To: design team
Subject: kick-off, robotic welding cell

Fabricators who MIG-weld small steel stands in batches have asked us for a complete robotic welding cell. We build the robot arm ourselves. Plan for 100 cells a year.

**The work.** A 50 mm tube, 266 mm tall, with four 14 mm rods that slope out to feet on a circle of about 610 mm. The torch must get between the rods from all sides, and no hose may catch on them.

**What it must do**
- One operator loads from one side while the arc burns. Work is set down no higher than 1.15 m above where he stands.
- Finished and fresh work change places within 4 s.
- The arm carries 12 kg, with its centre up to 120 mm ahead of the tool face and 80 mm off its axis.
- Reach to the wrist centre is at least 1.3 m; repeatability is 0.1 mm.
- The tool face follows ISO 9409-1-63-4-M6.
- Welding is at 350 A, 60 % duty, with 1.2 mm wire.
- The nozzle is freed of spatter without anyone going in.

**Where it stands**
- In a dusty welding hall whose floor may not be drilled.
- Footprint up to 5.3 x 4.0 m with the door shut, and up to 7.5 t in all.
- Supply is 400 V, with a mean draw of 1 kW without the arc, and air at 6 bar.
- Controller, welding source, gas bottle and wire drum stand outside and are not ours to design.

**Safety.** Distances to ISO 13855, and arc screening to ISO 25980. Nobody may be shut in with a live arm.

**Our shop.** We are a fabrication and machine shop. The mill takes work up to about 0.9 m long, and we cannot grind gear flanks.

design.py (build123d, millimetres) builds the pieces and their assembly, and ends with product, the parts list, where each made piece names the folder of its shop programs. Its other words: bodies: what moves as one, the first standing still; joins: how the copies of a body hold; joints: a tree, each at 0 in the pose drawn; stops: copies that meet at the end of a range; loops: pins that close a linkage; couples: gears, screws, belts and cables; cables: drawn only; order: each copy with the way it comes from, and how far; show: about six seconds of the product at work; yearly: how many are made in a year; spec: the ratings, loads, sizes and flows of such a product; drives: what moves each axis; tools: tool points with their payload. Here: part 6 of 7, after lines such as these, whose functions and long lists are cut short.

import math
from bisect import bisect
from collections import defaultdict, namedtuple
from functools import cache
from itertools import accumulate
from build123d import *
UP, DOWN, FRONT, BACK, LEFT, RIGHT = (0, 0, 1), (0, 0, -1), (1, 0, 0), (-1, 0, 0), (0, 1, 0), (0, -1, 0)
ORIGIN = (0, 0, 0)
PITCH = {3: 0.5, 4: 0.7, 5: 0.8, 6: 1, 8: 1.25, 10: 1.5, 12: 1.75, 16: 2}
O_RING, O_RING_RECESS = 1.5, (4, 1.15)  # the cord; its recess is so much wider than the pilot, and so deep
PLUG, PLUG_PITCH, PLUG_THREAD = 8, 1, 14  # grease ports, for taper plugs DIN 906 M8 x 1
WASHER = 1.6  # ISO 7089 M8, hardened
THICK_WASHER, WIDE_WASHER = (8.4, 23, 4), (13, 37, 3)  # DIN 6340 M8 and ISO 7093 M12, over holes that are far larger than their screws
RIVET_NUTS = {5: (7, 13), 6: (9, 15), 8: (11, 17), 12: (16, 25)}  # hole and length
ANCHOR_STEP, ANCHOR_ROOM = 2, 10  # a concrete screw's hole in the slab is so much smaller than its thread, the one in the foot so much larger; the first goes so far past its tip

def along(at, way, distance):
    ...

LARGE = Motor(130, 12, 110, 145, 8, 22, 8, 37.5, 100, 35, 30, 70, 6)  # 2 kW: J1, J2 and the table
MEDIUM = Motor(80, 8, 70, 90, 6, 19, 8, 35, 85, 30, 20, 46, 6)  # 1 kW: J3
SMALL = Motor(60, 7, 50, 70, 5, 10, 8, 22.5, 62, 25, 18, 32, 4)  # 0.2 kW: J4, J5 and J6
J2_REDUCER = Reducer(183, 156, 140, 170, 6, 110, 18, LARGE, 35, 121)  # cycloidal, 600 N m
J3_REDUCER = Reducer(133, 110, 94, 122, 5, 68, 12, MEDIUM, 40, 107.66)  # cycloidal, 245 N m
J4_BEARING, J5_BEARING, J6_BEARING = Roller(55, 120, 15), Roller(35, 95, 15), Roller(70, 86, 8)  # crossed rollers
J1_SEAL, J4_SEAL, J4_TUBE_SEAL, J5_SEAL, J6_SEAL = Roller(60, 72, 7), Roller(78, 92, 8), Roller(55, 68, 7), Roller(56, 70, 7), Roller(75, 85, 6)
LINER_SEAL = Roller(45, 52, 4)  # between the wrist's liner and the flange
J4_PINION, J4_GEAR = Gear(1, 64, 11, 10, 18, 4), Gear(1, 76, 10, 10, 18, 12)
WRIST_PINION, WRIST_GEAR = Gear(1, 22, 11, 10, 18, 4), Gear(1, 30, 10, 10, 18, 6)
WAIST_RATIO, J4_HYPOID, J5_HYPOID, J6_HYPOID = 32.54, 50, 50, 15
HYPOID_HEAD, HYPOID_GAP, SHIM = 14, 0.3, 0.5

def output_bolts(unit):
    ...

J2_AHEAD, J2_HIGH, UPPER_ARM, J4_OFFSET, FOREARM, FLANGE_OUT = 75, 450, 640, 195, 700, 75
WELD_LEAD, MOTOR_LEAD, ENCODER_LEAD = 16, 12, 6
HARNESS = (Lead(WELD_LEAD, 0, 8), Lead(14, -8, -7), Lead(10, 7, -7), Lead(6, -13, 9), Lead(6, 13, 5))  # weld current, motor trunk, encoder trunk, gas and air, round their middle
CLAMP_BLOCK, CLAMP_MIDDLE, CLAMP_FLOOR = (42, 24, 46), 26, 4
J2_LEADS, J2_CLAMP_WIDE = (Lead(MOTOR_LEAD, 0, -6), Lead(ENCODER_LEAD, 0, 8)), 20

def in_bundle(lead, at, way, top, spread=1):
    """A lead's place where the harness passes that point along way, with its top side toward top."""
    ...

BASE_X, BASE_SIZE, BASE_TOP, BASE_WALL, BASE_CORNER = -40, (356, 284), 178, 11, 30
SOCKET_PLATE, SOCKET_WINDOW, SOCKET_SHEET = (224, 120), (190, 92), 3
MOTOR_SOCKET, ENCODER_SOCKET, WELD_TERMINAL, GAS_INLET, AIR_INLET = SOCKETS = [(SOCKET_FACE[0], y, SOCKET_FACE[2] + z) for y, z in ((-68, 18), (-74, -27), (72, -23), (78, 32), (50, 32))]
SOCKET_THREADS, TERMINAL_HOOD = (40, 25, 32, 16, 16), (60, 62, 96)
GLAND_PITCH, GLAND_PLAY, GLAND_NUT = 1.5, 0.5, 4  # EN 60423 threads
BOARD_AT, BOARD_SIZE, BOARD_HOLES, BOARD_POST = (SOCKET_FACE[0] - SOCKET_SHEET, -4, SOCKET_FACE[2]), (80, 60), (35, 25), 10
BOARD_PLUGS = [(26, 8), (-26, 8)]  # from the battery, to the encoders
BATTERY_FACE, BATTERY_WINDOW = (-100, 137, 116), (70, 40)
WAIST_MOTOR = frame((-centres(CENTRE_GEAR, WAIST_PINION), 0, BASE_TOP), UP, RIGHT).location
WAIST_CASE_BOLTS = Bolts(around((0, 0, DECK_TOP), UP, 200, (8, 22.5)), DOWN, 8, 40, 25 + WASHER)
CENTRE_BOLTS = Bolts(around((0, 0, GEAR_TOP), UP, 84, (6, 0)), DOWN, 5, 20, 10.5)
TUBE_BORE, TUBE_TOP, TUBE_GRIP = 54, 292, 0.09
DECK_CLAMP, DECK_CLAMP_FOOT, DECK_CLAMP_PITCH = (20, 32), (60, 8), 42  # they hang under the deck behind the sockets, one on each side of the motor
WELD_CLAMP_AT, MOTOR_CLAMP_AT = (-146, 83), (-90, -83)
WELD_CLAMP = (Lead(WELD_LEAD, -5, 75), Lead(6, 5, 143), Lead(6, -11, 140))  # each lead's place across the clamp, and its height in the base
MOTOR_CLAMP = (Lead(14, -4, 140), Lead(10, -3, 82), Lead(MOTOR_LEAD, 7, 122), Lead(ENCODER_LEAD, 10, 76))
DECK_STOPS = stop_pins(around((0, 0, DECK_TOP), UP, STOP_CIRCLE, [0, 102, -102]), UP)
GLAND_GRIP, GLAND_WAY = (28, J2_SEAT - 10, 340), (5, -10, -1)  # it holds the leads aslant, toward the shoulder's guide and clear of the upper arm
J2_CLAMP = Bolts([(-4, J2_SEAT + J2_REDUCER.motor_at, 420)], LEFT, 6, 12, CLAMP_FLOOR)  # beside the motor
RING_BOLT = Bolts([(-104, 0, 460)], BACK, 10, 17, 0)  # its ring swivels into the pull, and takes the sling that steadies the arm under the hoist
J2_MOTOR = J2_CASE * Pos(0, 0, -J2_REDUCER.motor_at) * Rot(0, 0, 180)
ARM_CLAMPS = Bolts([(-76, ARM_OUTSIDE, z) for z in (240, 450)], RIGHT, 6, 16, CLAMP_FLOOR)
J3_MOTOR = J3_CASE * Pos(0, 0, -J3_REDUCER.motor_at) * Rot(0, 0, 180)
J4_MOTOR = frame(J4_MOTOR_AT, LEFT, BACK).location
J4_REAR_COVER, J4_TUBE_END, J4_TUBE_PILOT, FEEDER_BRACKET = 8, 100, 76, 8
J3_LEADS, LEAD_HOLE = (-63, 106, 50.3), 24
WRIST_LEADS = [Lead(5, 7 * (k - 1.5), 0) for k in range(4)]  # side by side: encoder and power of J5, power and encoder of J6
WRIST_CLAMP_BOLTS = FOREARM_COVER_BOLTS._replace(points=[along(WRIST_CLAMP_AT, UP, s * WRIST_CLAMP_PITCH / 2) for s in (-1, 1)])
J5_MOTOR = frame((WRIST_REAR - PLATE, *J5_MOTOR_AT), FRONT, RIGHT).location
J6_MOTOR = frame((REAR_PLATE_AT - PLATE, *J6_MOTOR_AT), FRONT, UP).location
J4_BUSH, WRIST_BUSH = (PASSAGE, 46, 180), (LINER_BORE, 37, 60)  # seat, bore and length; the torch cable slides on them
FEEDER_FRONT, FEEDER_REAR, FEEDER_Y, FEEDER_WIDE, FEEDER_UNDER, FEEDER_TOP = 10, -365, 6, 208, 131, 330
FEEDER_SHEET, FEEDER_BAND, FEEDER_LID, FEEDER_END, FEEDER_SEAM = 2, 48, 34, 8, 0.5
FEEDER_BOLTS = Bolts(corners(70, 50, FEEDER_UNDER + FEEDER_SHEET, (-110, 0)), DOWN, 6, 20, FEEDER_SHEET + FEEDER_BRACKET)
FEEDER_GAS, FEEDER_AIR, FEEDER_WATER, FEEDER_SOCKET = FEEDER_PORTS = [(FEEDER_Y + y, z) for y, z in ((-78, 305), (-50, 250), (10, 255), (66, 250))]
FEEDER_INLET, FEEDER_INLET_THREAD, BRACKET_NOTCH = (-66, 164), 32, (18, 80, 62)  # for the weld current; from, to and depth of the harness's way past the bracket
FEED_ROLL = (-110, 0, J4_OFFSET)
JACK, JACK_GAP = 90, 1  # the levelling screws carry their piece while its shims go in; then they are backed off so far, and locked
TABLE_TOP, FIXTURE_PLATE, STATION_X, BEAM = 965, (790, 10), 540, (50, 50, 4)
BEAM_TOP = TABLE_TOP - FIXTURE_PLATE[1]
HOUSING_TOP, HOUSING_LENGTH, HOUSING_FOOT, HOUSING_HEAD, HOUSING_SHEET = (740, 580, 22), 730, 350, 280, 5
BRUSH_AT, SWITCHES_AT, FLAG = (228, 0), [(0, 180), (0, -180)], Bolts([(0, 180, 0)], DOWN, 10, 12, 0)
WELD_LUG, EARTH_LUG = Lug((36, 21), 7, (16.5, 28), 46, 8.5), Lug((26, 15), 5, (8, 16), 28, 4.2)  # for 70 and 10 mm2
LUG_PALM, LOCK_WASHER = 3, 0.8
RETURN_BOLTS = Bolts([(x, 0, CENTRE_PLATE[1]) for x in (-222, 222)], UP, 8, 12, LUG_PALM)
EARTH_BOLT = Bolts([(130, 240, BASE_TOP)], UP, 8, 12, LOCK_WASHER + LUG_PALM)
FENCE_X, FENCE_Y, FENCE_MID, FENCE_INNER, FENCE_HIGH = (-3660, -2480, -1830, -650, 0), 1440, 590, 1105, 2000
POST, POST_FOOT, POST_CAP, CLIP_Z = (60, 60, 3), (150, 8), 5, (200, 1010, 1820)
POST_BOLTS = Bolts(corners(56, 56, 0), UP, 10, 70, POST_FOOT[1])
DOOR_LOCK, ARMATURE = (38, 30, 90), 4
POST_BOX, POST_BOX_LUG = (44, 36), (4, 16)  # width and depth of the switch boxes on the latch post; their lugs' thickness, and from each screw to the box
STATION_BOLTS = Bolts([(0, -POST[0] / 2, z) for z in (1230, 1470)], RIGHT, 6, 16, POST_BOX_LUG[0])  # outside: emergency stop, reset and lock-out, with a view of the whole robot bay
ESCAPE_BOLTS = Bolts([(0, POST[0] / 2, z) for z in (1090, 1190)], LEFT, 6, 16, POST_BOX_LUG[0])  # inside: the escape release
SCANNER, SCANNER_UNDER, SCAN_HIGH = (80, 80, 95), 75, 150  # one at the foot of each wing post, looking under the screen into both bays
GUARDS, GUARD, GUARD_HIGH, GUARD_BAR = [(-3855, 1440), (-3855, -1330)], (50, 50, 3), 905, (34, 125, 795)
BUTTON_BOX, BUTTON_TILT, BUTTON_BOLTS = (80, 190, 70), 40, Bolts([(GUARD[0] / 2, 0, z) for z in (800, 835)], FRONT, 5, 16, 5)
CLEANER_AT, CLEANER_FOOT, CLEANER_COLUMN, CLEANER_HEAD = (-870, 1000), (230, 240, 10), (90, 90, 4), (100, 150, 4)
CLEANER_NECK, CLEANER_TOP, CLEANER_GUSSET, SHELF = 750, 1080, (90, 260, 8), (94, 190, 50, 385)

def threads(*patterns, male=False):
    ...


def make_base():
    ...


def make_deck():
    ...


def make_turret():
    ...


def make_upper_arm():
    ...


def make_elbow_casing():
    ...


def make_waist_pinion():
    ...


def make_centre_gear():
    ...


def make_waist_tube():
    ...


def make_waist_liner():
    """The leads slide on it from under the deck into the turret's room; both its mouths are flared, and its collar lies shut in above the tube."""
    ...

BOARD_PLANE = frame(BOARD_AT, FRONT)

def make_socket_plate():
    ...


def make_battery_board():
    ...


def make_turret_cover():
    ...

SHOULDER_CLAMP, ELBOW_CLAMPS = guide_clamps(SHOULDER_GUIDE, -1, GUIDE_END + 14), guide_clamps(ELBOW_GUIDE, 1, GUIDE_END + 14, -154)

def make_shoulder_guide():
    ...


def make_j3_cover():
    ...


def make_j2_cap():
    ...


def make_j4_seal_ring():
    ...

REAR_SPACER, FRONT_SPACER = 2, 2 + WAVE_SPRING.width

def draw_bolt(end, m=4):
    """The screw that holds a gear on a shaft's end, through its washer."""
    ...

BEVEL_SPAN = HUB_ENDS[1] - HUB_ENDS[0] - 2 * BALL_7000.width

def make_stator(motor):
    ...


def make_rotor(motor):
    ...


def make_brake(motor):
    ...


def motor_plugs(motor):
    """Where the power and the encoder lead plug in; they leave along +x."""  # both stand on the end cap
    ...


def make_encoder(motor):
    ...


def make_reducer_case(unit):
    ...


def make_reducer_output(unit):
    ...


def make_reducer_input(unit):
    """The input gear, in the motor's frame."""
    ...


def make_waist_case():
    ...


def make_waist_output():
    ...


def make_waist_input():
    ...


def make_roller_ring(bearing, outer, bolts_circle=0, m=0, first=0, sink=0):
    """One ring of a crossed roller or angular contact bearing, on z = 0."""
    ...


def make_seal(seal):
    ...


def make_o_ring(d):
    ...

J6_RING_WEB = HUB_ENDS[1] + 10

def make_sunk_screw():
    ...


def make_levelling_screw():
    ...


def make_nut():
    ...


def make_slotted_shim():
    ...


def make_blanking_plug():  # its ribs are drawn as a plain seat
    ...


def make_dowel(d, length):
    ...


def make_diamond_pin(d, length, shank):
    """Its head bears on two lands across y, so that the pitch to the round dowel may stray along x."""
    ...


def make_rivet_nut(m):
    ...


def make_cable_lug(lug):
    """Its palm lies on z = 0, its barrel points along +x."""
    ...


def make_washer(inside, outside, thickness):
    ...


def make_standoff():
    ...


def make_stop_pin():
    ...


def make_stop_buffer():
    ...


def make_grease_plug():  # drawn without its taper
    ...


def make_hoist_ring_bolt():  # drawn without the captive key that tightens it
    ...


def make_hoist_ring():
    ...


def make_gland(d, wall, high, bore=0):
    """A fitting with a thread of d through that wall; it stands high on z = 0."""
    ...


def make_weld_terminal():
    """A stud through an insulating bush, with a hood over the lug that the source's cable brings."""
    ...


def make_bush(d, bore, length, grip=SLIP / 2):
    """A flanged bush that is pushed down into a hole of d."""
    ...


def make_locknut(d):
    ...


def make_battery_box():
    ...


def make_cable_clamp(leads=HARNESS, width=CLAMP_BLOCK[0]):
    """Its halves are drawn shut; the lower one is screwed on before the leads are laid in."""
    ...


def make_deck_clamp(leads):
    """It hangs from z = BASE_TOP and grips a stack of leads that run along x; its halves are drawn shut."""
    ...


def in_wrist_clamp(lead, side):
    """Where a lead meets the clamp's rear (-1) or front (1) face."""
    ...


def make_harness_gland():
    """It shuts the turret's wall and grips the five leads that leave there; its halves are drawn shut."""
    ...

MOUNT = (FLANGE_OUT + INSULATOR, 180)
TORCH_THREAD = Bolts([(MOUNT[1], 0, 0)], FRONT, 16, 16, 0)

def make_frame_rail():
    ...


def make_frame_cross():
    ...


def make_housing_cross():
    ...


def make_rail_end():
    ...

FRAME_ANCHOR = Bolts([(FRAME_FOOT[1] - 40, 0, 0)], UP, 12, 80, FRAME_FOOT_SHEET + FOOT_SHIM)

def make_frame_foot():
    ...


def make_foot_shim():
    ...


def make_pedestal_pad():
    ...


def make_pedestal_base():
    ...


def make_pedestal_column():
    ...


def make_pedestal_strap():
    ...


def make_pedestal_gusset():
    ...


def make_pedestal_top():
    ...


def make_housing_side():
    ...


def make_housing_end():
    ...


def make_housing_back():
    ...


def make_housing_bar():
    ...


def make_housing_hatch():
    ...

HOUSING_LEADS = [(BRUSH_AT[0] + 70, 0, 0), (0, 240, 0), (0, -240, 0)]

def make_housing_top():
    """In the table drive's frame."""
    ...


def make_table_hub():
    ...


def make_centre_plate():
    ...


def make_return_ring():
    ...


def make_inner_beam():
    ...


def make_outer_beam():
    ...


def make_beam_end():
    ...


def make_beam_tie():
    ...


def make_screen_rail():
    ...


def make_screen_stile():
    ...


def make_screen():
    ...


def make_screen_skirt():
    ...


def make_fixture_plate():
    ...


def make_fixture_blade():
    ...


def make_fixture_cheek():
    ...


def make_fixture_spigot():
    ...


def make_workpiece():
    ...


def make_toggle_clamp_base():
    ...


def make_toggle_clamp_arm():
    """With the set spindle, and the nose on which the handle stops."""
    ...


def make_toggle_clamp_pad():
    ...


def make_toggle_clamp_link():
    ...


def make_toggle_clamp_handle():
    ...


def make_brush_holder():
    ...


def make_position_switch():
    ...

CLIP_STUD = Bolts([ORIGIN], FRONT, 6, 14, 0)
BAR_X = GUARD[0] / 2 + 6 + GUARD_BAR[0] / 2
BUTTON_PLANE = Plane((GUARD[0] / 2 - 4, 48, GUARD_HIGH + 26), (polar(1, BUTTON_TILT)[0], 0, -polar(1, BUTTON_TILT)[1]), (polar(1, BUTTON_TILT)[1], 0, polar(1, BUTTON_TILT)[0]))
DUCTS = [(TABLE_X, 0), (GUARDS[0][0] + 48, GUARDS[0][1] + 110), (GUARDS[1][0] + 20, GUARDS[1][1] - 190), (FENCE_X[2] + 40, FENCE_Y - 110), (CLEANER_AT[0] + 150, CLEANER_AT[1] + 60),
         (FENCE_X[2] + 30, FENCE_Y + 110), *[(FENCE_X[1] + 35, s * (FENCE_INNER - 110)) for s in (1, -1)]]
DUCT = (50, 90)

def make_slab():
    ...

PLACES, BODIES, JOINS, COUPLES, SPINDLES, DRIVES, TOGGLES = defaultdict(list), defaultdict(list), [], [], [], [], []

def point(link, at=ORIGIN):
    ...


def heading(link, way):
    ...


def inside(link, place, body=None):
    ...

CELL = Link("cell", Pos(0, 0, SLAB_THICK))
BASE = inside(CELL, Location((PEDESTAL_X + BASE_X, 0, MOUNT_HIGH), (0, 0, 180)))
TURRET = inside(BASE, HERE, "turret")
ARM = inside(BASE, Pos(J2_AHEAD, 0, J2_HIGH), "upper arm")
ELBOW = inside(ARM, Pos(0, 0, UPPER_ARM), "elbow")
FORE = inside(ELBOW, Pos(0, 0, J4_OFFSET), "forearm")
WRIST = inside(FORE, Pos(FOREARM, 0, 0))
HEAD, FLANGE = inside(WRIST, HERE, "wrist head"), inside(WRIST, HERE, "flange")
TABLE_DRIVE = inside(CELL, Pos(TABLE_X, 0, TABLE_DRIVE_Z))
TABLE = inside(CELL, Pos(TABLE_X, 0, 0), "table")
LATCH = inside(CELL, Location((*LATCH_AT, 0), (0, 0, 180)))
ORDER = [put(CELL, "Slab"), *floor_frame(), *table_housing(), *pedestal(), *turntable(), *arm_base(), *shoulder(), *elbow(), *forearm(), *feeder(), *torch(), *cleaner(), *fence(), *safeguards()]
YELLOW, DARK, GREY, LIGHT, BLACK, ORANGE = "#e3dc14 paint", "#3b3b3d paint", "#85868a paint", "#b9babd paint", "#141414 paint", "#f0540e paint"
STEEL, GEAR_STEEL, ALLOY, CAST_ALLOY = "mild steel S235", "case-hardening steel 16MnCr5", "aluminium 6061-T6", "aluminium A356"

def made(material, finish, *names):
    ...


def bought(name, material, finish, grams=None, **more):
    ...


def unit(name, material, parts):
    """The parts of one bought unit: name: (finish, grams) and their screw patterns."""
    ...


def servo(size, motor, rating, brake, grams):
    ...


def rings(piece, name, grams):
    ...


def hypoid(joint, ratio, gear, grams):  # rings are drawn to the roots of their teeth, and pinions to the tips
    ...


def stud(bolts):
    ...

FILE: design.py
def gland_thread(d, wall=None):
    """A fitting's thread through that wall, or its locknut's."""
    return {"threads": [{"male": bool(wall), "d": d, "pitch": GLAND_PITCH, "from": ORIGIN, "to": (0, 0, -wall - GLAND_NUT - 2 if wall else GLAND_NUT)}]}


PIECES = {
    **made("ductile iron", DARK, "Base"), **made(CAST_ALLOY, DARK, "Deck", "Wrist arm", "Wrist head"), **made(CAST_ALLOY, GREY, "J4 cover"), **made(CAST_ALLOY, YELLOW, "Turret", "Turret cover", "Upper arm", "Elbow casing", "Forearm"),
    **made(GEAR_STEEL, "steel", "Centre gear", "Waist pinion", "J4 pinion", "J4 gear", "Wrist pinion", "Wrist gear"),
    **made("steel C45", "blackened steel", "Waist tube", "J4 tube", "Drive shaft", "Wrist hub", "Tool flange", "Wrist liner", "Fixture spigot"),
    **made(ALLOY, "aluminium", "Rear plate", "J6 gear case"), **made(ALLOY, GREY, "J4 motor plate", "J4 seal ring", "J4 rear cover"),
    **made(ALLOY, DARK, "Motor plate", "Wrist cover", "Flange retainer", "Feeder front", "Feeder rear"), **made("aluminium 5052-H32", YELLOW, "J2 cap", "J3 cap", "Forearm cover"),
    **made("aluminium 5052-H32", DARK, "Socket plate", "Feeder cover", "Feeder side", "Feeder bracket"), **made("aluminium 5052-H32", LIGHT, "Feeder tray"),
    **made("ASA", "#e3dc14 plastic", "J3 cover", "J4 motor cover"), **made("phenolic laminate", "black plastic", "Torch insulator"), **made("acetal (POM)", "black plastic", "Waist liner"),
    **made("FR4", "green plastic", "Battery board"), **made(STEEL, BLACK, "Shoulder guide", "Elbow guide"), **made("stainless steel 304", "stainless steel", "Foot shim"),
    **made("alloy steel 42CrMo4", "blackened steel", "Bearing keeper"), **made(STEEL, "blackened steel", "Table hub", "Fixture blade", "Fixture cheek"), **made("copper", "copper", "Return ring"),
    **made(STEEL, DARK, "Frame rail", "Frame cross", "Housing cross", "Rail end", "Frame foot", "Pedestal pad", "Pedestal base", "Pedestal column", "Pedestal gusset", "Pedestal strap", "Pedestal top"),
    **made(STEEL, ORANGE, "Housing side", "Housing end", "Housing back", "Housing bar", "Housing hatch", "Housing top", "Screen"), **made(STEEL, "#58585b paint", "Fixture plate"), **made(STEEL, GREY, "Fence post", "Latch post", "Post foot"),
    **made(STEEL, BLACK, "Centre plate", "Inner beam", "Outer beam", "Beam end", "Beam tie", "Screen rail", "Screen stile", "Screen skirt", "Guard column"),
    **made(STEEL, BLACK, "Passage panel", "Passage bar", "Passage foot"),
    **made(STEEL, BLACK, "Cleaner foot", "Cleaner column", "Cleaner gusset", "Cleaner plate", "Cleaner head", "Bottle shelf"),
    "Guard foot": {"folder": "post_foot", "material": STEEL, "finish": BLACK},
    **made("PC", "smoked clear", "Wide panel", "Narrow panel", "Rear panel", "Wing panel", "Door"),  # welding screen sheet to ISO 25980: its tint takes the arc's glare and ultraviolet

    **servo("Large", LARGE, "2 kW 6.4 Nm", 8, 8000), **servo("Medium", MEDIUM, "1 kW 3.2 Nm", 4, 3500), **servo("Small", SMALL, "0.2 kW 0.64 Nm", 1.3, 1200),
    **unit("hollow cycloidal reducer 32.54:1, 490 Nm", "alloy steel 42CrMo4", {"Waist reducer case": ("blackened steel", 5400, WAIST_CASE_BOLTS), "Waist reducer output": ("steel", 7500), "Waist reducer input": ("steel", 1700, CENTRE_BOLTS)}),
    **unit("cycloidal reducer 121:1, 600 Nm", "alloy steel 42CrMo4", {"J2 reducer case": ("blackened steel", 2400), "J2 reducer output": ("steel", 6150, output_bolts(J2_REDUCER)), "J2 reducer input": ("steel", 350)}),
    **unit("cycloidal reducer 107.66:1, 245 Nm", "alloy steel 42CrMo4", {"J3 reducer case": ("blackened steel", 1300), "J3 reducer output": ("steel", 2200, output_bolts(J3_REDUCER)), "J3 reducer input": ("steel", 300)}),
    **hypoid("J4", J4_HYPOID, J4_GEAR, 760), **hypoid("J5", J5_HYPOID, WRIST_GEAR, 480), **hypoid("J6", J6_HYPOID, WRIST_GEAR, 180),
    **unit("bevel gear pair module 2, 22 and 38 teeth", GEAR_STEEL, {"Bevel pinion": ("steel", 130, draw_bolt(J6_RING_WEB - 0.5)), "Bevel ring": ("steel", 330)}),
    **rings("J4 bearing", "crossed roller bearing 55 x 120 x 15, through holes in both rings", 1000), **rings("J5 bearing", "crossed roller bearing 35 x 95 x 15, through holes in both rings", 620),
    **rings("J6 bearing", "crossed roller bearing 70 x 86 x 8", 100), **rings("Bearing 7000", "angular contact ball bearing 7000 A, 10 x 26 x 8, for pairing", 20),
    **{f"Bearing 6800 {ring}": {"bought": "BEARING 6800"} for ring in ("inner", "outer")},
    "Needle bearing": bought("drawn cup needle bearing HK1412, 14 x 20 x 12", "bearing steel 100Cr6", "steel", 11), "Wear sleeve": bought("seal wear sleeve 76 x 78 x 25", "stainless steel 420", "stainless steel"),
    # flat joint faces and the screw holes that open into a gear room get liquid gasket, which is not drawn
    **{name: {"bought": f"ORING {name.split()[1]}x{O_RING}"} for name in PLACES if name.startswith("O-ring")},
    **{name: bought("diamond locating pin " + name.split()[2], "steel C45", "steel") for name in PLACES if name.startswith("Diamond")},
    **{f"Rivet nut M{m}": bought(f"flush rivet nut M{m}, {d} x {length}", STEEL, "zinc steel", threads=[{"male": False, "d": m, "pitch": PITCH[m], "from": ORIGIN, "to": (0, 0, -length)}])
       for m, (d, length) in RIVET_NUTS.items()},
    **{name: bought(f"radial shaft seal {s.bore} x {s.outside} x {s.width}", "rubber NBR", "black rubber") for name, s in (
        ("Waist seal", J1_SEAL), ("J4 seal", J4_SEAL), ("J4 tube seal", J4_TUBE_SEAL), ("J5 seal", J5_SEAL), ("J6 seal", J6_SEAL), ("Liner seal", LINER_SEAL))},
    **{name: {"bought": "ISO4762 " + name.split()[1]} for name in PLACES if name.startswith("Screw M")},
    **{name: {"bought": "ISO2338 " + name.split()[1]} for name in PLACES if name.startswith("Dowel")},
    "Sunk screw M8x25": {"bought": "ISO10642 M8x25"}, "Washer M8": {"bought": "ISO7089 M8"}, "Standoff": {"bought": f"STANDOFF M3x{BOARD_POST}"},
    "Levelling screw": {"bought": f"ISO4017 M12x{JACK}"}, "Nut M12": {"bought": "ISO4032 M12"}, "Blanking plug": bought("blanking plug for a hole of 24", "HDPE", "black plastic"),
    "Thick washer M8": bought("hardened washer DIN 6340 8.4 x 23 x 4", "steel C45", "blackened steel"), "Wide washer M12": bought("large washer ISO 7093 13 x 37 x 3, 300 HV", "steel C45", "zinc steel"),
    "Slotted shim": bought("slotted machine shim 50 x 50 x 2, chosen at assembly", "stainless steel 304", "stainless steel"),
    **{f"Anchor {b.m}x{b.length}": bought(f"concrete screw {b.m} x {b.length} with flanged hexagon head, for a drill of {b.m - ANCHOR_STEP}", "bolt steel 23MnB4", "zinc steel",
                                          threads=[{"male": True, "d": b.m, "pitch": ANCHOR_STEP - b.m, "from": ORIGIN, "to": (0, 0, -b.length)}]) for b in (POST_BOLTS, FRAME_ANCHOR)},
    "Washer M4": bought("hardened shaft end washer 4.3 x 13 x 2", "alloy steel 42CrMo4", "blackened steel"), "Washer M6": bought("shaft end washer 6.6 x 28 x 2", "steel C45", "blackened steel"),
    "Wave spring": bought("bearing preload wave spring 14.4 x 18.6 x 0.25, 3 high when free, 50 N at 1.5", "spring steel", "steel", flexible=True), "Long spacer": bought(f"spacer ring 10 x 13 x {FRONT_SPACER}", "steel C45", "steel"),
    "Spacer": bought("support ring DIN 988 10 x 13 x 2", "steel C45", "steel"), "Key": bought("parallel key DIN 6885 A 3 x 3 x 8", "steel C45", "steel"),
    **{name: bought(f"shim ring {size} x {SHIM}, chosen at assembly", "steel C45", "steel") for name, size in (
        ("Shim", "20 x 26"), ("Shaft shim", "10 x 14"), ("Bevel ring shim", "70 x 75"), ("J4 ring shim", "55 x 80"), ("J5 ring shim", "35 x 58"))},
    "Grease plug": bought("taper screw plug DIN 906 M8 x 1", "steel C45", "zinc steel", threads=[{"male": True, "d": PLUG, "pitch": PLUG_PITCH, "from": ORIGIN, "to": (0, 0, -PLUG)}]),
    "Harness gland": bought("split five-way angled cable entry with strain-relief inserts", "PA6", "black plastic"), "Spacer tube": bought(f"spacer tube 10 x 14 x {BEVEL_SPAN}, matched to its bearings", "steel C45", "steel"),

    "Cable bush": bought("flanged cable bush 50 x 46 x 180", "PA6", "black plastic"), "Wrist bush": bought("flanged cable bush 41 x 37 x 60", "PA6", "black plastic"),
    "Grommet": bought("cable grommet 24 x 17 x 22", "rubber NBR", "black rubber"),
    "Short grommet": bought("cable grommet 24 x 19 x 6", "rubber NBR", "black rubber"), "Cable lug": bought("cable lug M8 for 70 mm2", "copper", "copper"), "Earth lug": bought("cable lug M8 for 10 mm2", "copper", "copper"),
    "Screw bush": bought("flanged insulating bush for M6", "PA6-GF30", "black plastic"), "Lock washer": bought("serrated lock washer DIN 6798 A 8.4 x 15 x 0.8", "spring steel", "zinc steel"),
    "Stop pin": bought("stop pin 18 x 36 with collar and M16 stud, grade 10.9", "alloy steel 42CrMo4", "blackened steel", **stud(DECK_STOPS._replace(way=UP))),
    "Stop buffer": bought("polyurethane buffer sleeve 18 x 24 x 31, 95 Shore A", "TPU", "black rubber"),
    **{name: bought("swivel hoist ring M10, 400 kg in every direction", "alloy steel 42CrMo4", "blackened steel", **more) for name, more in (("Hoist ring", {}), ("Hoist ring bolt", stud(RING_BOLT._replace(way=UP))))},
    "Motor socket": bought("keyed circular power socket M40, IP67, 8 contacts of 35 A and 32 of 10 A", "zinc", "nickel", 210, **gland_thread(SOCKET_THREADS[0], SOCKET_SHEET)),
    "Encoder socket": bought("keyed circular signal socket M25, IP67, 32 contacts", "zinc", "nickel", 60, **gland_thread(SOCKET_THREADS[1], SOCKET_SHEET)),
    "Weld terminal": bought("insulated feed-through terminal 500 A for 70 mm2, M32, with hood", "PA6-GF30", "black plastic", 480, **gland_thread(SOCKET_THREADS[2], SOCKET_SHEET)),
    "Feeder socket": bought("keyed circular socket M16, IP67, 12 contacts of 5 A", "zinc", "nickel", 25, **gland_thread(16, FEEDER_END)),
    "Wire inlet": bought("insulated quick coupling M16 for a wire conduit", "PA6-GF30", "black plastic", 20, **gland_thread(16, FEEDER_END)),
    "Gland 16": bought("quick coupling M16 for gas and air", "brass C360", "nickel", 25, **gland_thread(16, FEEDER_END)),
    "Gland 20": bought("cable gland M20 with plug", "brass C360", "nickel", 30, **gland_thread(20, FEEDER_END)),
    "Gland 32": bought("cable gland M32 for 13 to 21 mm", "PA6", "black plastic", **gland_thread(FEEDER_INLET_THREAD, FEEDER_END)),
    **{f"Locknut {d}": bought(f"gland locknut M{d} x 1.5", "brass C360", "nickel", **gland_thread(d)) for d in (16, 20, 25, 32, 40)},
    "Battery box": bought("battery box 6 V with four AA cells", "ABS", "black plastic", 150), "Cable clamp": bought("five-way harness clamp with rubber inserts", "PA6", "black plastic"),
    **{name: bought(f"{ways}-way harness clamp with rubber inserts", "PA6", "black plastic") for name, ways in (("J2 lead clamp", "two"), ("Weld lead clamp", "three"), ("Motor lead clamp", "four"))},
    "Wrist lead clamp": bought("flat four-way harness clamp with rubber inserts and two M4 bushes", "PA6", "black plastic", threads=threads(WRIST_CLAMP_BOLTS)),
    "Distributor": bought("plug distributor for motor and encoder leads", "PA6", "black plastic", 220),
    **unit("insulated wire drive with 42 V 100 W gear motor, encoder and 24 V gas valve", ALLOY, {"Wire drive": ("aluminium", 3300, FEEDER_BOLTS), "Feed roll": ("steel", 180)}),
    **unit("torch mount with collision switch and blow-out valve", ALLOY, {"Torch mount": ("#1c1c1e paint", 850, TORCH_THREAD), "Torch air pipe": ("chrome", 50)}),
    **unit("robot welding torch 350 A, 40 degree neck", "brass C360", {"Torch nut": ("white plastic", 40), "Swan neck": ("stainless steel", 330), "Gas nozzle": ("nickel", 70), "Contact tip": ("copper", 30)}),
    "Torch body": bought("robot welding torch 350 A, 40 degree neck", "brass C360", "#55565a plastic", 620, threads=threads(TORCH_THREAD, male=True)),
    "Workpiece": bought("welded stand, tube and four rods", STEEL, "steel", prop=True),
    **unit("toggle clamp 2 kN", "steel C45", {f"Toggle clamp {part}": ("blackened steel", grams) for part, grams in (("base", 260), ("link", 60), ("handle", 140), ("arm", 110))}),
    "Toggle clamp pad": bought("toggle clamp 2 kN", "rubber CR", "black rubber", 2),
    "Brush holder": bought("sprung carbon brush 400 A for the weld return, on an insulating foot", "brass C360", "brass", 900), "Position switch": bought("inductive safety sensor 24 V, 8 mm range, on its post", "PA6", "black plastic", 160),
    **unit("anti-spatter sprayer 24 V with level sensor", ALLOY, {"Sprayer bracket": ("#1c1c1e paint", 1500), "Sprayer": ("aluminium", 2000), "Sprayer collar": ("#2a86c8 plastic", 10)}),
    **unit("nozzle cleaner with air motor, 24 V valve and clamp sensor", ALLOY, {"Reamer frame": ("aluminium", 4000), "Reamer slide": (GREY, 3500), "Reamer valve": ("#2a86c8 paint", 500), "Wire cutter": ("aluminium", 1500)}),
    "Yellow bottle": bought("anti-spatter fluid, 0.8 l", "HDPE", "#e3dc14 plastic", 890), "Grey bottle": bought("drain bottle, 0.8 l", "HDPE", "#85868a plastic", 90),
    "Post cap": bought("tube plug 60 x 60", "HDPE", "#9b9ca0 plastic"), "Guard cap": bought("tube plug 50 x 50", "HDPE", "black plastic"),
    "Panel clamp": bought("panel clamp for 6 mm sheet with two M5 through screws and M6 stud", "zinc", "#5d5e61 paint", 120, **stud(CLIP_STUD)),
    "Hinge knuckle": bought("glass clamp hinge for 6 mm sheet with M6 stud", "zinc", "#5d5e61 paint", 110, **stud(CLIP_STUD)), "Hinge leaf": bought("glass clamp hinge for 6 mm sheet with M6 stud", "zinc", "#5d5e61 paint", 190),
    "Door switch": bought("electromagnetic guard lock 24 V, 500 N, with coded safety sensor and M6 stud", "PA6", "#5d5e61 plastic", 400, **stud(CLIP_STUD)),
    "Door magnet": bought("coded armature for a guard lock, to clamp on 6 mm sheet", STEEL, "#5d5e61 paint", 150),
    "Door handle": bought("bow handle to clamp on 6 mm sheet", ALLOY, "#5d5e61 paint"),
    **unit("door station 24 V with emergency stop, reset button and padlockable lock-out switch", "PC", {"Door station": ("#85868a plastic", 260), "Door stop button": ("#c0281e plastic", 45),
                                                                                                      "Door reset button": ("white plastic", 25), "Lock-out knob": ("black plastic", 40)}),
    **unit("latching escape release and emergency stop 24 V, three break contacts", "PC", {"Escape box": ("#85868a plastic", 110), "Escape button": ("#c0281e plastic", 45)}),
    **unit("safety laser scanner 24 V 4 W, 270 degrees, two fields of 5 m at once, with post bracket", ALLOY, {"Scanner": ("#5d5e61 paint", 750), "Scanner window": ("black plastic", 150)}),
    "Light bar": bought("safety light curtain bar 24 V", ALLOY, YELLOW, 800), "Bar bracket": bought("clamp for a light curtain bar", "zinc", "zinc steel", 90),
    **unit("button box 24 V with start, reset, stop and emergency stop button", "PC", {"Button box": ("black plastic", 420), "Button lid": ("#e3dc14 plastic", 120), "White button": ("white plastic", 25),
                                                                                   "Green button": ("#1e9a4a plastic", 25), "Red button": ("#c0281e plastic", 25), "Stop button": ("#c0281e plastic", 45)}),
    "Slab": bought("precast concrete slab with cable ducts, drilled on site for the anchors", "concrete", "#c9cbbd paint", 5400000),
}

# ======================================================================== cables


def cable(d, *stops, finish="black rubber"):
    """stops: link, point and heading; where the heading is left out, it lies on the arc through the stops before and after."""
    points = [Vector(*point(link, at)) for link, at, *_ in stops]

    def course(k, link, _, way=None):
        if way:
            return Vector(*heading(link, way))
        before, after = points[k] - points[k - 1], points[k + 1] - points[k]
        return before / before.length ** 2 + after / after.length ** 2

    return {"d": d, "finish": finish, "through": [[stop[0].body, point(*stop[:2]), [round(v, 6) for v in course(k, *stop).normalized()]] for k, stop in enumerate(stops)]}


def via(link, *points):
    return [(link, at) for at in points]


POWER, ENCODER = 0, 1


def plug(link, place, motor, which):
    """The end of a lead in a motor's POWER or ENCODER plug."""
    return inside(link, place), motor_plugs(motor)[which], BACK


def socket(at, y=0, z=0, wall=SOCKET_SHEET, way=FRONT):
    """The inner end of a fitting in the socket plate."""
    return BASE, along((at[0], at[1] + y, at[2] + z), FRONT, wall - SOCKET_SHEET + GLAND_NUT + 2), way


def duct(which, x=0, y=0):
    return [(CELL, (DUCTS[which][0] + x, DUCTS[which][1] + y, z), DOWN) for z in (10, -DUCT[1])]


def waist(u, v):
    """Up the liner of the hollow waist."""
    return [(BASE, (u + 4, v + 2, BASE_TOP + 6), UP), (TURRET, (u + 4, v + 7, TUBE_TOP - 30), UP)]


def loop_in_base(at, lead, *points):
    """Through a clamp under the deck, then in a free loop round the base's front half.

    Between this clamp and the turret's, 500 to 760 of each lead share the twist of J1: 225 to 340 degrees a metre, in robot cable that is rated for 360.
    """
    return [(BASE, (at[0] + s * DECK_CLAMP[0] / 2, at[1] + lead.u, lead.v), FRONT) for s in (-1, 1)] + via(BASE, *points)


def j2_clamp(lead):
    return [(TURRET, along(along(J2_CLAMP.points[0], LEFT, CLAMP_MIDDLE + lead.v), UP, s * CLAMP_BLOCK[1] / 2), UP) for s in (-1, 1)]


def along_arm(lead):
    """From the shoulder's guide up the upper arm's outer face to the elbow's guide, in a free loop across each axis."""
    def clamped(link, bolts, run):
        return [(link, in_bundle(lead, along(along(p, bolts.way, CLAMP_MIDDLE), run, s * CLAMP_BLOCK[1] / 2), run, bolts.way), run) for p in bolts.points for s in (-1, 1)]

    j2, j3 = ((88, -306, 362), (-0.2, 0.1, 1), (-0.8, -0.6, 0)), ((90, -335, 55), (1, -0.1, 0.3), (0.4, 0.4, -0.9))
    return [*clamped(TURRET, SHOULDER_CLAMP, RIGHT), (TURRET, in_bundle(lead, *j2, 1.2), j2[1]), *clamped(ARM, ARM_CLAMPS, UP), (ELBOW, in_bundle(lead, *j3, 1.6), j3[1]), *clamped(ELBOW, ELBOW_CLAMPS, LEFT)]


def harness(lead, start, in_base, on_turret, *on_elbow, **finish):
    """on_turret: its place in the bend over the liner, then its way from the gland to the shoulder's guide."""
    gland = [(TURRET, in_bundle(lead, along(GLAND_GRIP, GLAND_WAY, s / 2), GLAND_WAY, UP), GLAND_WAY) for s in (-1, 1)]
    return cable(lead.d, start, *in_base, *waist(lead.u, lead.v), *via(TURRET, on_turret[0]), *gland, *via(TURRET, *on_turret[1:]), *along_arm(lead), *on_elbow, **finish)


def from_distributor(x, z):
    return ELBOW, (x, 79, z), LEFT


WRIST_LOOP = [((341, 40, 24), (1, 0.4, 0.3), (0, 1, 0.7)), ((390, 10, 46), (0, -1, 0.1), (0, 0.1, 1)), ((360, -55, 46), (-0.5, -1, -0.1), (0, -0.1, 1)), ((357, -108, 26), (0.8, -1, -0.8), (0, -1, 1))]


def wrist_lead(lead, outlet, in_bore, to_plug, end):
    """From the distributor through J4, in a free loop under the forearm's roof, and through the clamp on its cover, so that no twist reaches the plug.

    Between distributor and clamp, 560 to 590 of each lead share the twist of J4: 320 to 340 degrees a metre.
    """
    (x, high), (y, z) = outlet, in_bore
    bore = [(ELBOW, (J4_TUBE_END - 4, y, J4_OFFSET + z), FRONT), (FORE, (J4_TUBE_END + J4_BUSH[2] + 2, y, z), FRONT)]
    loop = [(FORE, in_bundle(lead, at, way, top), way) for at, way, top in WRIST_LOOP]
    return cable(lead.d, (ELBOW, (x, 45, high), RIGHT), *bore, *loop, *[(FORE, in_wrist_clamp(lead, s), FRONT) for s in (-1, 1)], *[(FORE, *stop) for stop in to_plug], end)


def feeder_port(at, outside=False):
    return ELBOW, (FEEDER_FRONT + (20 if outside else -FEEDER_END - GLAND_NUT - 2), *at), BACK


# The torch cable, 875 long between ends 805 apart, lies in one slack turn of R 75 in the forearm; J5 at 140° draws 68 of the 70 out of it
TORCH_SLACK = [((294, -10, -10), (1, -0.4, -0.35)), ((388, -26, 11), (1, 0.35, 0.65)), ((470, 33, 8), (1, 0.7, -0.95)), ((581, 7, -31), (1, -0.75, 0.45))]


def arm_cables():
    j1, j2, j3, j4, j5, j6 = (BASE, WAIST_MOTOR, LARGE), (TURRET, J2_MOTOR, LARGE), (ELBOW, J3_MOTOR, MEDIUM), (ELBOW, J4_MOTOR, SMALL), (WRIST, J5_MOTOR, SMALL), (WRIST, J6_MOTOR, SMALL)
    (weld, motors, encoders, gas, air), (x, _, z), (inlet_y, inlet_z), bend = HARNESS, FEED_ROLL, FEEDER_INLET, 3 * WELD_LEAD + 1
    board, blue, inlet_x = inside(BASE, BOARD_PLANE.location), dict(finish="#2a86c8 plastic"), FEEDER_FRONT + 8
    return [
        cable(MOTOR_LEAD, socket(MOTOR_SOCKET, 0, -9), *via(BASE, (-151, -96, 105), (-144, -102, 98), (-122, -106, 57)), plug(*j1, POWER)),
        cable(ENCODER_LEAD, socket(ENCODER_SOCKET, -2, -6), *via(BASE, (-134, -109, 38), (-122, -106, 34)), plug(*j1, ENCODER)),
        cable(MOTOR_LEAD, socket(MOTOR_SOCKET, 7, 8), *loop_in_base(MOTOR_CLAMP_AT, MOTOR_CLAMP[2], (19, -109, 63), (95, -80, 17), (94, -15, 8), (13, 18, 52)), *waist(-21, -2),
              (TURRET, (-13, 0, 319)), *j2_clamp(J2_LEADS[POWER]), *via(TURRET, (-25, 31, 484), (-35, 106, 481)), plug(*j2, POWER)),
        cable(ENCODER_LEAD, socket(ENCODER_SOCKET, 5, 5), *loop_in_base(MOTOR_CLAMP_AT, MOTOR_CLAMP[3], (-1, -77, 50), (60, -67, 86), (39, -44, 130), (13, -29, 146)), *waist(-17, -16),
              *via(TURRET, (-19, -7, 322), (-17, 5, 365)), *j2_clamp(J2_LEADS[ENCODER]), *via(TURRET, (-17, 38, 478), (-32, 125, 444)), plug(*j2, ENCODER)),
        harness(weld, socket(WELD_TERMINAL), loop_in_base(WELD_CLAMP_AT, WELD_CLAMP[0], (-20, 118, 21), (85, 93, 17), (89, 20, 61), (63, 2, 94)), [(7, -5, 327), (62, -116, 321), (73, -152, 299)],
                (ELBOW, (inlet_x + 2 * bend, inlet_y, inlet_z - 2 * bend), BACK), (ELBOW, (inlet_x + bend, inlet_y, inlet_z - bend), UP), (ELBOW, (inlet_x, *FEEDER_INLET), BACK), (ELBOW, (x + 50, *FEEDER_INLET), BACK)),
        harness(motors, socket(MOTOR_SOCKET, -8, 8), loop_in_base(MOTOR_CLAMP_AT, MOTOR_CLAMP[0], (2, -103, 141), (95, -98, 104), (104, -36, 64), (35, 6, 80)), [(2, -15, 316), (59, -112, 307), (82, -140, 284)],
                *via(ELBOW, (172, -82, 92), (129, -66, 95), (67, -50, 111), (48, -39, 131)), (ELBOW, (40, 45, 160), LEFT)),
        harness(encoders, socket(ENCODER_SOCKET, -5, 4), loop_in_base(MOTOR_CLAMP_AT, MOTOR_CLAMP[1], (-13, -90, 75), (76, -81, 101), (70, -24, 127), (51, -10, 136)), [(14, -11, 314), (69, -103, 319), (92, -156, 298)],
                *via(ELBOW, (173, -68, 94), (125, -60, 108), (73, -42, 119), (58, -28, 139)), (ELBOW, (60, 45, 150), LEFT)),
        harness(gas, socket(GAS_INLET, wall=FEEDER_END), loop_in_base(WELD_CLAMP_AT, WELD_CLAMP[1], (-22, 114, 153), (81, 107, 159), (112, 57, 137), (7, 13, 134)), [(-4, 6, 329), (49, -112, 319), (77, -157, 278)],
                *via(ELBOW, (144, -86, 79), (87, -76, 100), (65, -77, 167), (74, -76, 235)), feeder_port(FEEDER_GAS, outside=True)),
        harness(air, socket(AIR_INLET, wall=FEEDER_END), loop_in_base(WELD_CLAMP_AT, WELD_CLAMP[2], (-27, 99, 153), (68, 105, 172), (102, 47, 154), (38, 9, 143)), [(17, -8, 323), (68, -105, 331), (84, -150, 306)],
                *via(ELBOW, (152, -90, 62), (97, -83, 84), (61, -76, 147), (66, -62, 195)), feeder_port(FEEDER_AIR, outside=True)),
        cable(6, (ELBOW, (FEEDER_REAR + FEEDER_END + GLAND_NUT + 2, 0, z), FRONT), (ELBOW, (x - 76, 0, z), FRONT), finish="white plastic"),  # the wire's liner, dead straight
        cable(6, (ELBOW, (52, 70, 227), UP), feeder_port(FEEDER_SOCKET, outside=True)), cable(6, feeder_port(FEEDER_SOCKET), (ELBOW, (x, FEEDER_SOCKET[0], z + 18), DOWN)),
        cable(6, feeder_port(FEEDER_GAS), (ELBOW, (-56, -36, 275)), (ELBOW, (x + 46, -6, z + 18), DOWN), **blue), cable(6, feeder_port(FEEDER_AIR), (ELBOW, (x + 64, -6, z + 18), DOWN), **blue),
        cable(8, from_distributor(38, 165), *via(ELBOW, (-3, 125, 105), (-53, 107, 78), (-67, 106, 56)), plug(*j3, POWER)),
        cable(6, from_distributor(38, 190), *via(ELBOW, (7, 118, 146), (-28, 106, 101), (-61, 100, 53), (-66, 104, 15)), plug(*j3, ENCODER)),
        cable(5, from_distributor(62, 160), *via(ELBOW, (81, 105, 108), (98, 71, 86)), plug(*j4, POWER)),
        cable(5, from_distributor(62, 180), *via(ELBOW, (80, 105, 126), (97, 71, 103)), plug(*j4, ENCODER)),
        wrist_lead(WRIST_LEADS[1], (48, 214), (9, 15), [((446, -124, 12), (1, 0, 0.4))], plug(*j5, POWER)),
        wrist_lead(WRIST_LEADS[0], (36, 222), (0, 18), [((446, -124, 3), (1, 0, 0.1))], plug(*j5, ENCODER)),
        wrist_lead(WRIST_LEADS[2], (60, 205), (15, 8), [((443, -110, 33), (0.1, 0.8, 1)), ((411, -77, 50), (-1, 0.3, 0)), ((345, -70, 52), BACK)], plug(*j6, POWER)),
        wrist_lead(WRIST_LEADS[3], (60, 190), (17, 0), [((435, -111, 33), (0.3, 0.8, 1)), ((404, -86, 51), (-1, 0.2, 0)), ((344, -85, 51), BACK)], plug(*j6, ENCODER)),
        cable(24, (ELBOW, (inlet_x, 0, z), FRONT), (ELBOW, (150, -3, z), FRONT), *[(FORE, *stop) for stop in TORCH_SLACK], (HEAD, (24, 0, 0), FRONT), (FLANGE, (MOUNT[0] + 40, 0, 0), FRONT)),
        cable(4, (BASE, (BATTERY_FACE[0] - BATTERY_WINDOW[0] / 2 + 1, 112, BATTERY_FACE[2]), BACK), *via(BASE, (-164, 100, 114), (-175, 37, 109)), (board, (*BOARD_PLUGS[0], BOARD_POST + 1.6), DOWN)),
        cable(4, (board, (*BOARD_PLUGS[1], BOARD_POST + 1.6), UP), (BASE, (-176, -52, 85)), socket(ENCODER_SOCKET, 7, -3, way=BACK)),
    ]


def cell_cables():
    under, hole, earth = BASE_TOP - HOUSING_TOP[2] - 30, HOUSING_LEADS, EARTH_BOLT.points[0][0]
    far, near = (inside(CELL, Location((*at, 0), (0, 0, turn))) for at, turn in zip(GUARDS, (0, 180)))
    stand, bar_y, bottles = inside(CELL, Pos(*CLEANER_AT)), (GUARD_BAR[0] - GUARD[1]) / 2, (-(CLEANER_COLUMN[0] + SHELF[0]) / 2, SHELF[3] + 169)
    return [
        *[cable(d, (inside(TABLE_DRIVE, WAIST_MOTOR), motor_plugs(LARGE)[k], FRONT), (TABLE_DRIVE, (-121 + 32 * k, -112, -24), DOWN), *duct(0, 14 * k - 6, -14)) for k, d in enumerate((MOTOR_LEAD, ENCODER_LEAD))],
        cable(WELD_LEAD, (TABLE_DRIVE, (BRUSH_AT[0] + 17, 0, BASE_TOP + 56), FRONT), (TABLE_DRIVE, (*hole[0][:2], BASE_TOP), DOWN), (TABLE_DRIVE, (*hole[0][:2], under), DOWN), *duct(0, 10, 4)),
        *[cable(WELD_LEAD, (TABLE, (s * (STATION_X - WELD_LUG.end), 0, BEAM_TOP - THICK_WASHER[2] - WELD_LUG.axis), (-s, 0, 0)), (TABLE, (s * (RETURN_BOLTS.points[1][0] + WELD_LUG.end), 0, BEAM_TOP - BEAM[1] + WELD_LUG.axis), (-s, 0, 0))) for s in (-1, 1)],
        cable(6, (TABLE_DRIVE, (earth - EARTH_LUG.end, hole[1][1], BASE_TOP + LOCK_WASHER + EARTH_LUG.axis), BACK), (TABLE_DRIVE, (30, hole[1][1], BASE_TOP + 30), BACK),
              *[(TABLE_DRIVE, (4, hole[1][1], z), DOWN) for z in (BASE_TOP + 4, under)], *duct(0, -2, 19), finish="#7fb52a plastic"),
        *[cable(5, (TABLE_DRIVE, (x, y + s * 14, BASE_TOP + 45), (0, s, 0)), *[(TABLE_DRIVE, (-3, at[1], z), DOWN) for z in (BASE_TOP, under)], *duct(0, -12, 6 + 6 * s))
          for (x, y), at, s in zip(SWITCHES_AT, hole[1:], (1, -1))],
        cable(5, (far, (BAR_X, bar_y, GUARD_BAR[1]), DOWN), *duct(1)), cable(5, (near, (-BAR_X, bar_y, GUARD_BAR[1]), DOWN), *duct(2, 8)),
        cable(7, (inside(near, BUTTON_PLANE.location), (0, BUTTON_BOX[1] / 2 + 26, BUTTON_BOX[2] / 4), LEFT), (near, (10, 200, 860), DOWN), (near, (0, 190, 400), DOWN), *duct(2, -8)),
        *[cable(5, (CELL, (FENCE_X[2] + 46, FENCE_Y - 28, z - DOOR_LOCK[2] / 2), DOWN), *[(CELL, (FENCE_X[2] + 27, FENCE_Y - 46 + 6 * k, high), DOWN) for high in (z - 150, 150) if k], *duct(3, 6 - 6 * k))
          for k, z in enumerate(CLIP_Z)],
        cable(6, (stand, (66, 30, 790), DOWN), (stand, (76, 52, 600), DOWN), *duct(4, -6)), cable(12, (stand, (100, 0, 645), DOWN), (stand, (104, 44, 480), DOWN), *duct(4, 6)),
        cable(5, (stand, (-96, 24, 760), DOWN), (stand, (-40, 70, 690), (1, 0.2, -0.6)), (stand, (70, 66, 560), (0.3, 0, -1)), *duct(4, 0, 12)),
        *[cable(6, (stand, (x, y * 0.7, 855), DOWN), (stand, (x, y * 0.9, 720), DOWN), (stand, (bottles[0], y, bottles[1]), DOWN), finish="grey plastic") for x, y in ((-205, -46), (-160, 46))],
        *[cable(4, (stand, (x, y, 855), DOWN), (stand, (-128, y, z), FRONT), finish="grey plastic") for x, y, z in ((-222, 10, 785), (-185, -12, 805))],
        *[cable(d, (LATCH, along(along(bolts.points[0], UP, POST_BOX_LUG[1]), bolts.way, 22), DOWN), (LATCH, along((0, 0, 1000), bolts.way, POST[0] / 2 + 5), DOWN),
                (LATCH, along((0, 0, 200), bolts.way, POST[0] / 2 + 5), DOWN), *duct(*to)) for d, bolts, to in ((7, STATION_BOLTS, (5,)), (5, ESCAPE_BOLTS, (3, -14)))],
        *[cable(6, (CELL, (DUCTS[k][0] - 10, DUCTS[k][1] + s * 10, SCANNER_UNDER), DOWN), *duct(k)) for k, s in ((6, 1), (7, -1))],
    ]


# The controller, the welding source and the wire drum stand outside the cell; the cables end at the base's sockets and in the slab's ducts.
# The drum's conduit hangs from above, with bends of 300 and more, and plugs into the wire inlet behind the feeder, in line with the rolls
# Rails: 400 V 3~ 16 A to the controller; 200 V 3~ from its amplifier; 24 V 10 A from its supply unit; 6 V from the battery box; 42 V 4 A and 350 A at 60% duty from the welding source.
# Each has its breaker or fuse in its cabinet, the battery's on the board. Each motor lead earths its link by its fourth core; the 6 mm lead earths the floor frame.
#   J1, J2 and table motor, 11 A, 33 A peak, and their brakes, 24 V 1 A: amplifier axes 1, 2 and 7, each by its own 12 mm lead of 4 x 1.5 and 2 x 0.5 mm2
#   J3 motor, 6 A, 18 A peak; J4 to J6, 1.6 A, 5 A peak; their brakes, 24 V 0.4 A: axes 3 to 6, by the 14 mm trunk to the distributor, then by 8 mm (0.75 mm2) and 5 mm (0.25 mm2) leads
#   encoders, 5 V: the amplifier's serial inputs, by 6 mm leads (J1, J2, table) and the 10 mm trunk; the battery board backs them up through the encoder socket
#   feed motor, its encoder, gas valve and collision switch: the welding source, by pairs in the two trunks and the 6 mm lead from the distributor
#   weld current: the hooded terminal, the 16 mm lead of 70 mm2, the wire drive's current bar and the 24 mm torch cable; the insulator and four bushes keep it off the arm
#   gas and blow-out air: two couplings in the base and two 6 mm hoses to the wire drive's torch socket
#   weld return, 350 A: the work's four clamped legs, blades, fixture plate, 16 mm lead, centre plate, return ring, brush and 16 mm lead; their contact faces are masked from the coat
#   both emergency stops, lock-out, escape release and door locks, 24 V: the two-channel stop board, whose contactors cut all drives and the arc; it frees the locks, 0.2 A each, at standstill
#     the escape release also breaks the locks' coils, whatever the board does; once the door has been open, only the reset beside it lets the cell start, and a padlock on the lock-out bars that
#   light curtain and the scanners' outer field, 24 V 0.2 A each: the table's own safe stop on axis 7, so that the arm welds on behind the screen while the operator loads
#     that field covers the loading bay to 1,750 beyond the table's sweep (ISO 13855: 1,600 mm/s x 0.3 s + 1,140 + 100); start only books the index, and the table turns once the field is clear
#     it reaches in to the panels under the screen; if it is entered while neither position switch sees the table, the stop board stops the arm too
#   the scanners' inner field and the table's position switches, 24 V: the stop board; the field begins behind those panels and covers the robot bay, except between the frame's rails and close behind the pedestal, where the rails hide the floor: whoever resets must look there
#   start, reset and stop buttons, and the cleaner's valves and sensors, 24 V 1 A: the controller's inputs and outputs; the cleaner's air, 450 l/min at 6 bar, by the 12 mm hose
CABLES = arm_cables() + cell_cables()

if __name__ == "__main__":
    assembly = Compound(children=[
        *[at * make_slab() for at in PLACES["Slab"]],  # Slab
        *[at * make_foot_shim() for at in PLACES["Foot shim"]],  # Foot shim
        *[at * make_frame_rail() for at in PLACES["Frame rail"]],  # Frame rail
        *[at * make_frame_cross() for at in PLACES["Frame cross"]],  # Frame cross
        *[at * make_housing_cross() for at in PLACES["Housing cross"]],  # Housing cross
        *[at * make_rivet_nut(12) for at in PLACES["Rivet nut M12"]],  # Rivet nut M12
        *[at * make_rail_end() for at in PLACES["Rail end"]],  # Rail end
        *[at * make_frame_foot() for at in PLACES["Frame foot"]],  # Frame foot
        *[at * make_pedestal_pad() for at in PLACES["Pedestal pad"]],  # Pedestal pad
        *[at * make_slotted_shim() for at in PLACES["Slotted shim"]],  # Slotted shim
        *[at * make_housing_bar() for at in PLACES["Housing bar"]],  # Housing bar
        *[at * make_housing_end() for at in PLACES["Housing end"]],  # Housing end
        *[at * make_housing_back() for at in PLACES["Housing back"]],  # Housing back
        *[at * make_housing_side() for at in PLACES["Housing side"]],  # Housing side
        *[at * make_housing_top() for at in PLACES["Housing top"]],  # Housing top
        *[at * make_washer(*WIDE_WASHER) for at in PLACES["Wide washer M12"]],  # Wide washer M12
        *[at * make_blanking_plug() for at in PLACES["Blanking plug"]],  # Blanking plug
        *[at * make_levelling_screw() for at in PLACES["Levelling screw"]],  # Levelling screw
        *[at * make_nut() for at in PLACES["Nut M12"]],  # Nut M12
        *[at * make_pedestal_base() for at in PLACES["Pedestal base"]],  # Pedestal base
        *[at * make_pedestal_column() for at in PLACES["Pedestal column"]],  # Pedestal column
        *[at * make_pedestal_gusset() for at in PLACES["Pedestal gusset"]],  # Pedestal gusset
        *[at * make_pedestal_strap() for at in PLACES["Pedestal strap"]],  # Pedestal strap
        *[at * make_pedestal_top() for at in PLACES["Pedestal top"]],  # Pedestal top
        *[at * make_dowel(8, 24) for at in PLACES["Dowel 8x24"]],  # Dowel 8x24
        *[at * make_diamond_pin(8, 24, 13) for at in PLACES["Diamond pin 8x24"]],  # Diamond pin 8x24
        *[at * make_table_hub() for at in PLACES["Table hub"]],  # Table hub
        *[at * make_stop_pin() for at in PLACES["Stop pin"]],  # Stop pin
        *[at * make_stop_buffer() for at in PLACES["Stop buffer"]],  # Stop buffer
        *[at * make_grease_plug() for at in PLACES["Grease plug"]],  # Grease plug
        *[at * make_seal(J1_SEAL) for at in PLACES["Waist seal"]],  # Waist seal
        *[at * make_waist_output() for at in PLACES["Waist reducer output"]],  # Waist reducer output
        *[at * make_waist_case() for at in PLACES["Waist reducer case"]],  # Waist reducer case
        *[at * make_waist_input() for at in PLACES["Waist reducer input"]],  # Waist reducer input
        *[at * make_o_ring(138) for at in PLACES["O-ring 138"]],  # O-ring 138
        *[at * make_centre_gear() for at in PLACES["Centre gear"]],  # Centre gear
        *[at * make_deck() for at in PLACES["Deck"]],  # Deck
        *[at * make_waist_tube() for at in PLACES["Waist tube"]],  # Waist tube
        *[at * make_o_ring(176) for at in PLACES["O-ring 176"]],  # O-ring 176
        *[at * make_o_ring(110) for at in PLACES["O-ring 110"]],  # O-ring 110
        *[at * make_stator(LARGE) for at in PLACES["Large stator"]],  # Large stator
        *[at * make_brake(LARGE) for at in PLACES["Large brake"]],  # Large brake
        *[at * make_encoder(LARGE) for at in PLACES["Large encoder"]],  # Large encoder
        *[at * make_rotor(LARGE) for at in PLACES["Large rotor"]],  # Large rotor
        *[at * make_waist_pinion() for at in PLACES["Waist pinion"]],  # Waist pinion
        *[at * make_washer(6.6, 28, 2) for at in PLACES["Washer M6"]],  # Washer M6
        *[at * make_bush(LEAD_HOLE, 17, HOUSING_TOP[2], 0.4) for at in PLACES["Grommet"]],  # Grommet
        *[at * make_brush_holder() for at in PLACES["Brush holder"]],  # Brush holder
        *[at * make_washer(8.4, 15, LOCK_WASHER) for at in PLACES["Lock washer"]],  # Lock washer
        *[at * make_cable_lug(EARTH_LUG) for at in PLACES["Earth lug"]],  # Earth lug
        *[at * make_cable_lug(WELD_LUG) for at in PLACES["Cable lug"]],  # Cable lug
        *[at * make_housing_hatch() for at in PLACES["Housing hatch"]],  # Housing hatch
        *[at * make_position_switch() for at in PLACES["Position switch"]],  # Position switch
        *[at * make_centre_plate() for at in PLACES["Centre plate"]],  # Centre plate
        *[at * make_inner_beam() for at in PLACES["Inner beam"]],  # Inner beam
        *[at * make_beam_end() for at in PLACES["Beam end"]],  # Beam end
        *[at * make_outer_beam() for at in PLACES["Outer beam"]],  # Outer beam
        *[at * make_beam_tie() for at in PLACES["Beam tie"]],  # Beam tie
        *[at * make_screen_rail() for at in PLACES["Screen rail"]],  # Screen rail
        *[at * make_screen_stile() for at in PLACES["Screen stile"]],  # Screen stile
        *[at * make_screen() for at in PLACES["Screen"]],  # Screen
        *[at * make_screen_skirt() for at in PLACES["Screen skirt"]],  # Screen skirt
        *[at * make_rivet_nut(8) for at in PLACES["Rivet nut M8"]],  # Rivet nut M8
        *[at * make_washer(*THICK_WASHER) for at in PLACES["Thick washer M8"]],  # Thick washer M8

        *[at * make_return_ring() for at in PLACES["Return ring"]],  # Return ring
        *[at * make_fixture_plate() for at in PLACES["Fixture plate"]],  # Fixture plate
        *[at * make_fixture_spigot() for at in PLACES["Fixture spigot"]],  # Fixture spigot
        *[at * make_fixture_blade() for at in PLACES["Fixture blade"]],  # Fixture blade
        *[at * make_washer(8.4, 16, WASHER) for at in PLACES["Washer M8"]],  # Washer M8
        *[at * make_fixture_cheek() for at in PLACES["Fixture cheek"]],  # Fixture cheek
        *[at * make_workpiece() for at in PLACES["Workpiece"]],  # Workpiece
        *[at * make_toggle_clamp_base() for at in PLACES["Toggle clamp base"]],  # Toggle clamp base
        *[at * make_toggle_clamp_arm() for at in PLACES["Toggle clamp arm"]],  # Toggle clamp arm
        *[at * make_toggle_clamp_link() for at in PLACES["Toggle clamp link"]],  # Toggle clamp link
        *[at * make_toggle_clamp_handle() for at in PLACES["Toggle clamp handle"]],  # Toggle clamp handle
        *[at * make_toggle_clamp_pad() for at in PLACES["Toggle clamp pad"]],  # Toggle clamp pad
        *[at * make_sunk_screw() for at in PLACES["Sunk screw M8x25"]],  # Sunk screw M8x25
        *[at * make_socket_plate() for at in PLACES["Socket plate"]],  # Socket plate
        *[at * make_standoff() for at in PLACES["Standoff"]],  # Standoff
        *[at * make_battery_board() for at in PLACES["Battery board"]],  # Battery board
        *[at * make_gland(SOCKET_THREADS[0], SOCKET_SHEET, 30) for at in PLACES["Motor socket"]],  # Motor socket
        *[at * make_locknut(40) for at in PLACES["Locknut 40"]],  # Locknut 40
        *[at * make_gland(SOCKET_THREADS[1], SOCKET_SHEET, 22) for at in PLACES["Encoder socket"]],  # Encoder socket
        *[at * make_locknut(25) for at in PLACES["Locknut 25"]],  # Locknut 25
        *[at * make_weld_terminal() for at in PLACES["Weld terminal"]],  # Weld terminal
        *[at * make_locknut(32) for at in PLACES["Locknut 32"]],  # Locknut 32
        *[at * make_base() for at in PLACES["Base"]],  # Base
        *[at * make_turret() for at in PLACES["Turret"]],  # Turret
        *[at * make_battery_box() for at in PLACES["Battery box"]],  # Battery box
        *[at * make_reducer_case(J2_REDUCER) for at in PLACES["J2 reducer case"]],  # J2 reducer case
        *[at * make_reducer_output(J2_REDUCER) for at in PLACES["J2 reducer output"]],  # J2 reducer output
        *[at * make_reducer_input(J2_REDUCER) for at in PLACES["J2 reducer input"]],  # J2 reducer input
        *[at * make_o_ring(156) for at in PLACES["O-ring 156"]],  # O-ring 156
        *[at * make_hoist_ring_bolt() for at in PLACES["Hoist ring bolt"]],  # Hoist ring bolt
        *[at * make_hoist_ring() for at in PLACES["Hoist ring"]],  # Hoist ring
        *[at * make_waist_liner() for at in PLACES["Waist liner"]],  # Waist liner
        *[at * make_deck_clamp(WELD_CLAMP) for at in PLACES["Weld lead clamp"]],  # Weld lead clamp
        *[at * make_deck_clamp(MOTOR_CLAMP) for at in PLACES["Motor lead clamp"]],  # Motor lead clamp
        *[at * make_harness_gland() for at in PLACES["Harness gland"]],  # Harness gland
        *[at * make_cable_clamp(J2_LEADS, J2_CLAMP_WIDE) for at in PLACES["J2 lead clamp"]],  # J2 lead clamp
        *[at * make_shoulder_guide() for at in PLACES["Shoulder guide"]],  # Shoulder guide
        *[at * make_turret_cover() for at in PLACES["Turret cover"]],  # Turret cover
        *[at * make_upper_arm() for at in PLACES["Upper arm"]],  # Upper arm
        *[at * make_cable_clamp() for at in PLACES["Cable clamp"]],  # Cable clamp
        *[at * make_j2_cap() for at in PLACES["J2 cap"]],  # J2 cap
        *[at * make_elbow_casing() for at in PLACES["Elbow casing"]],  # Elbow casing
        *[at * make_stator(MEDIUM) for at in PLACES["Medium stator"]],  # Medium stator
        *[at * make_brake(MEDIUM) for at in PLACES["Medium brake"]],  # Medium brake
        *[at * make_encoder(MEDIUM) for at in PLACES["Medium encoder"]],  # Medium encoder
        *[at * make_rotor(MEDIUM) for at in PLACES["Medium rotor"]],  # Medium rotor
        *[at * make_reducer_case(J3_REDUCER) for at in PLACES["J3 reducer case"]],  # J3 reducer case
        *[at * make_reducer_output(J3_REDUCER) for at in PLACES["J3 reducer output"]],  # J3 reducer output
        *[at * make_reducer_input(J3_REDUCER) for at in PLACES["J3 reducer input"]],  # J3 reducer input
        *[at * make_o_ring(70) for at in PLACES["O-ring 70"]],  # O-ring 70
        *[at * make_j3_cover() for at in PLACES["J3 cover"]],  # J3 cover
        *[at * make_bush(LEAD_HOLE, 19, 6, 0.4) for at in PLACES["Short grommet"]],  # Short grommet
        *[at * make_roller_ring(J4_BEARING, False, 65, 5) for at in PLACES["J4 bearing inner"]],  # J4 bearing inner
        *[at * make_roller_ring(J4_BEARING, True, 105, 5, 22.5) for at in PLACES["J4 bearing outer"]],  # J4 bearing outer
        *[at * make_o_ring(120) for at in PLACES["O-ring 120"]],  # O-ring 120
        *[at * make_j4_seal_ring() for at in PLACES["J4 seal ring"]],  # J4 seal ring
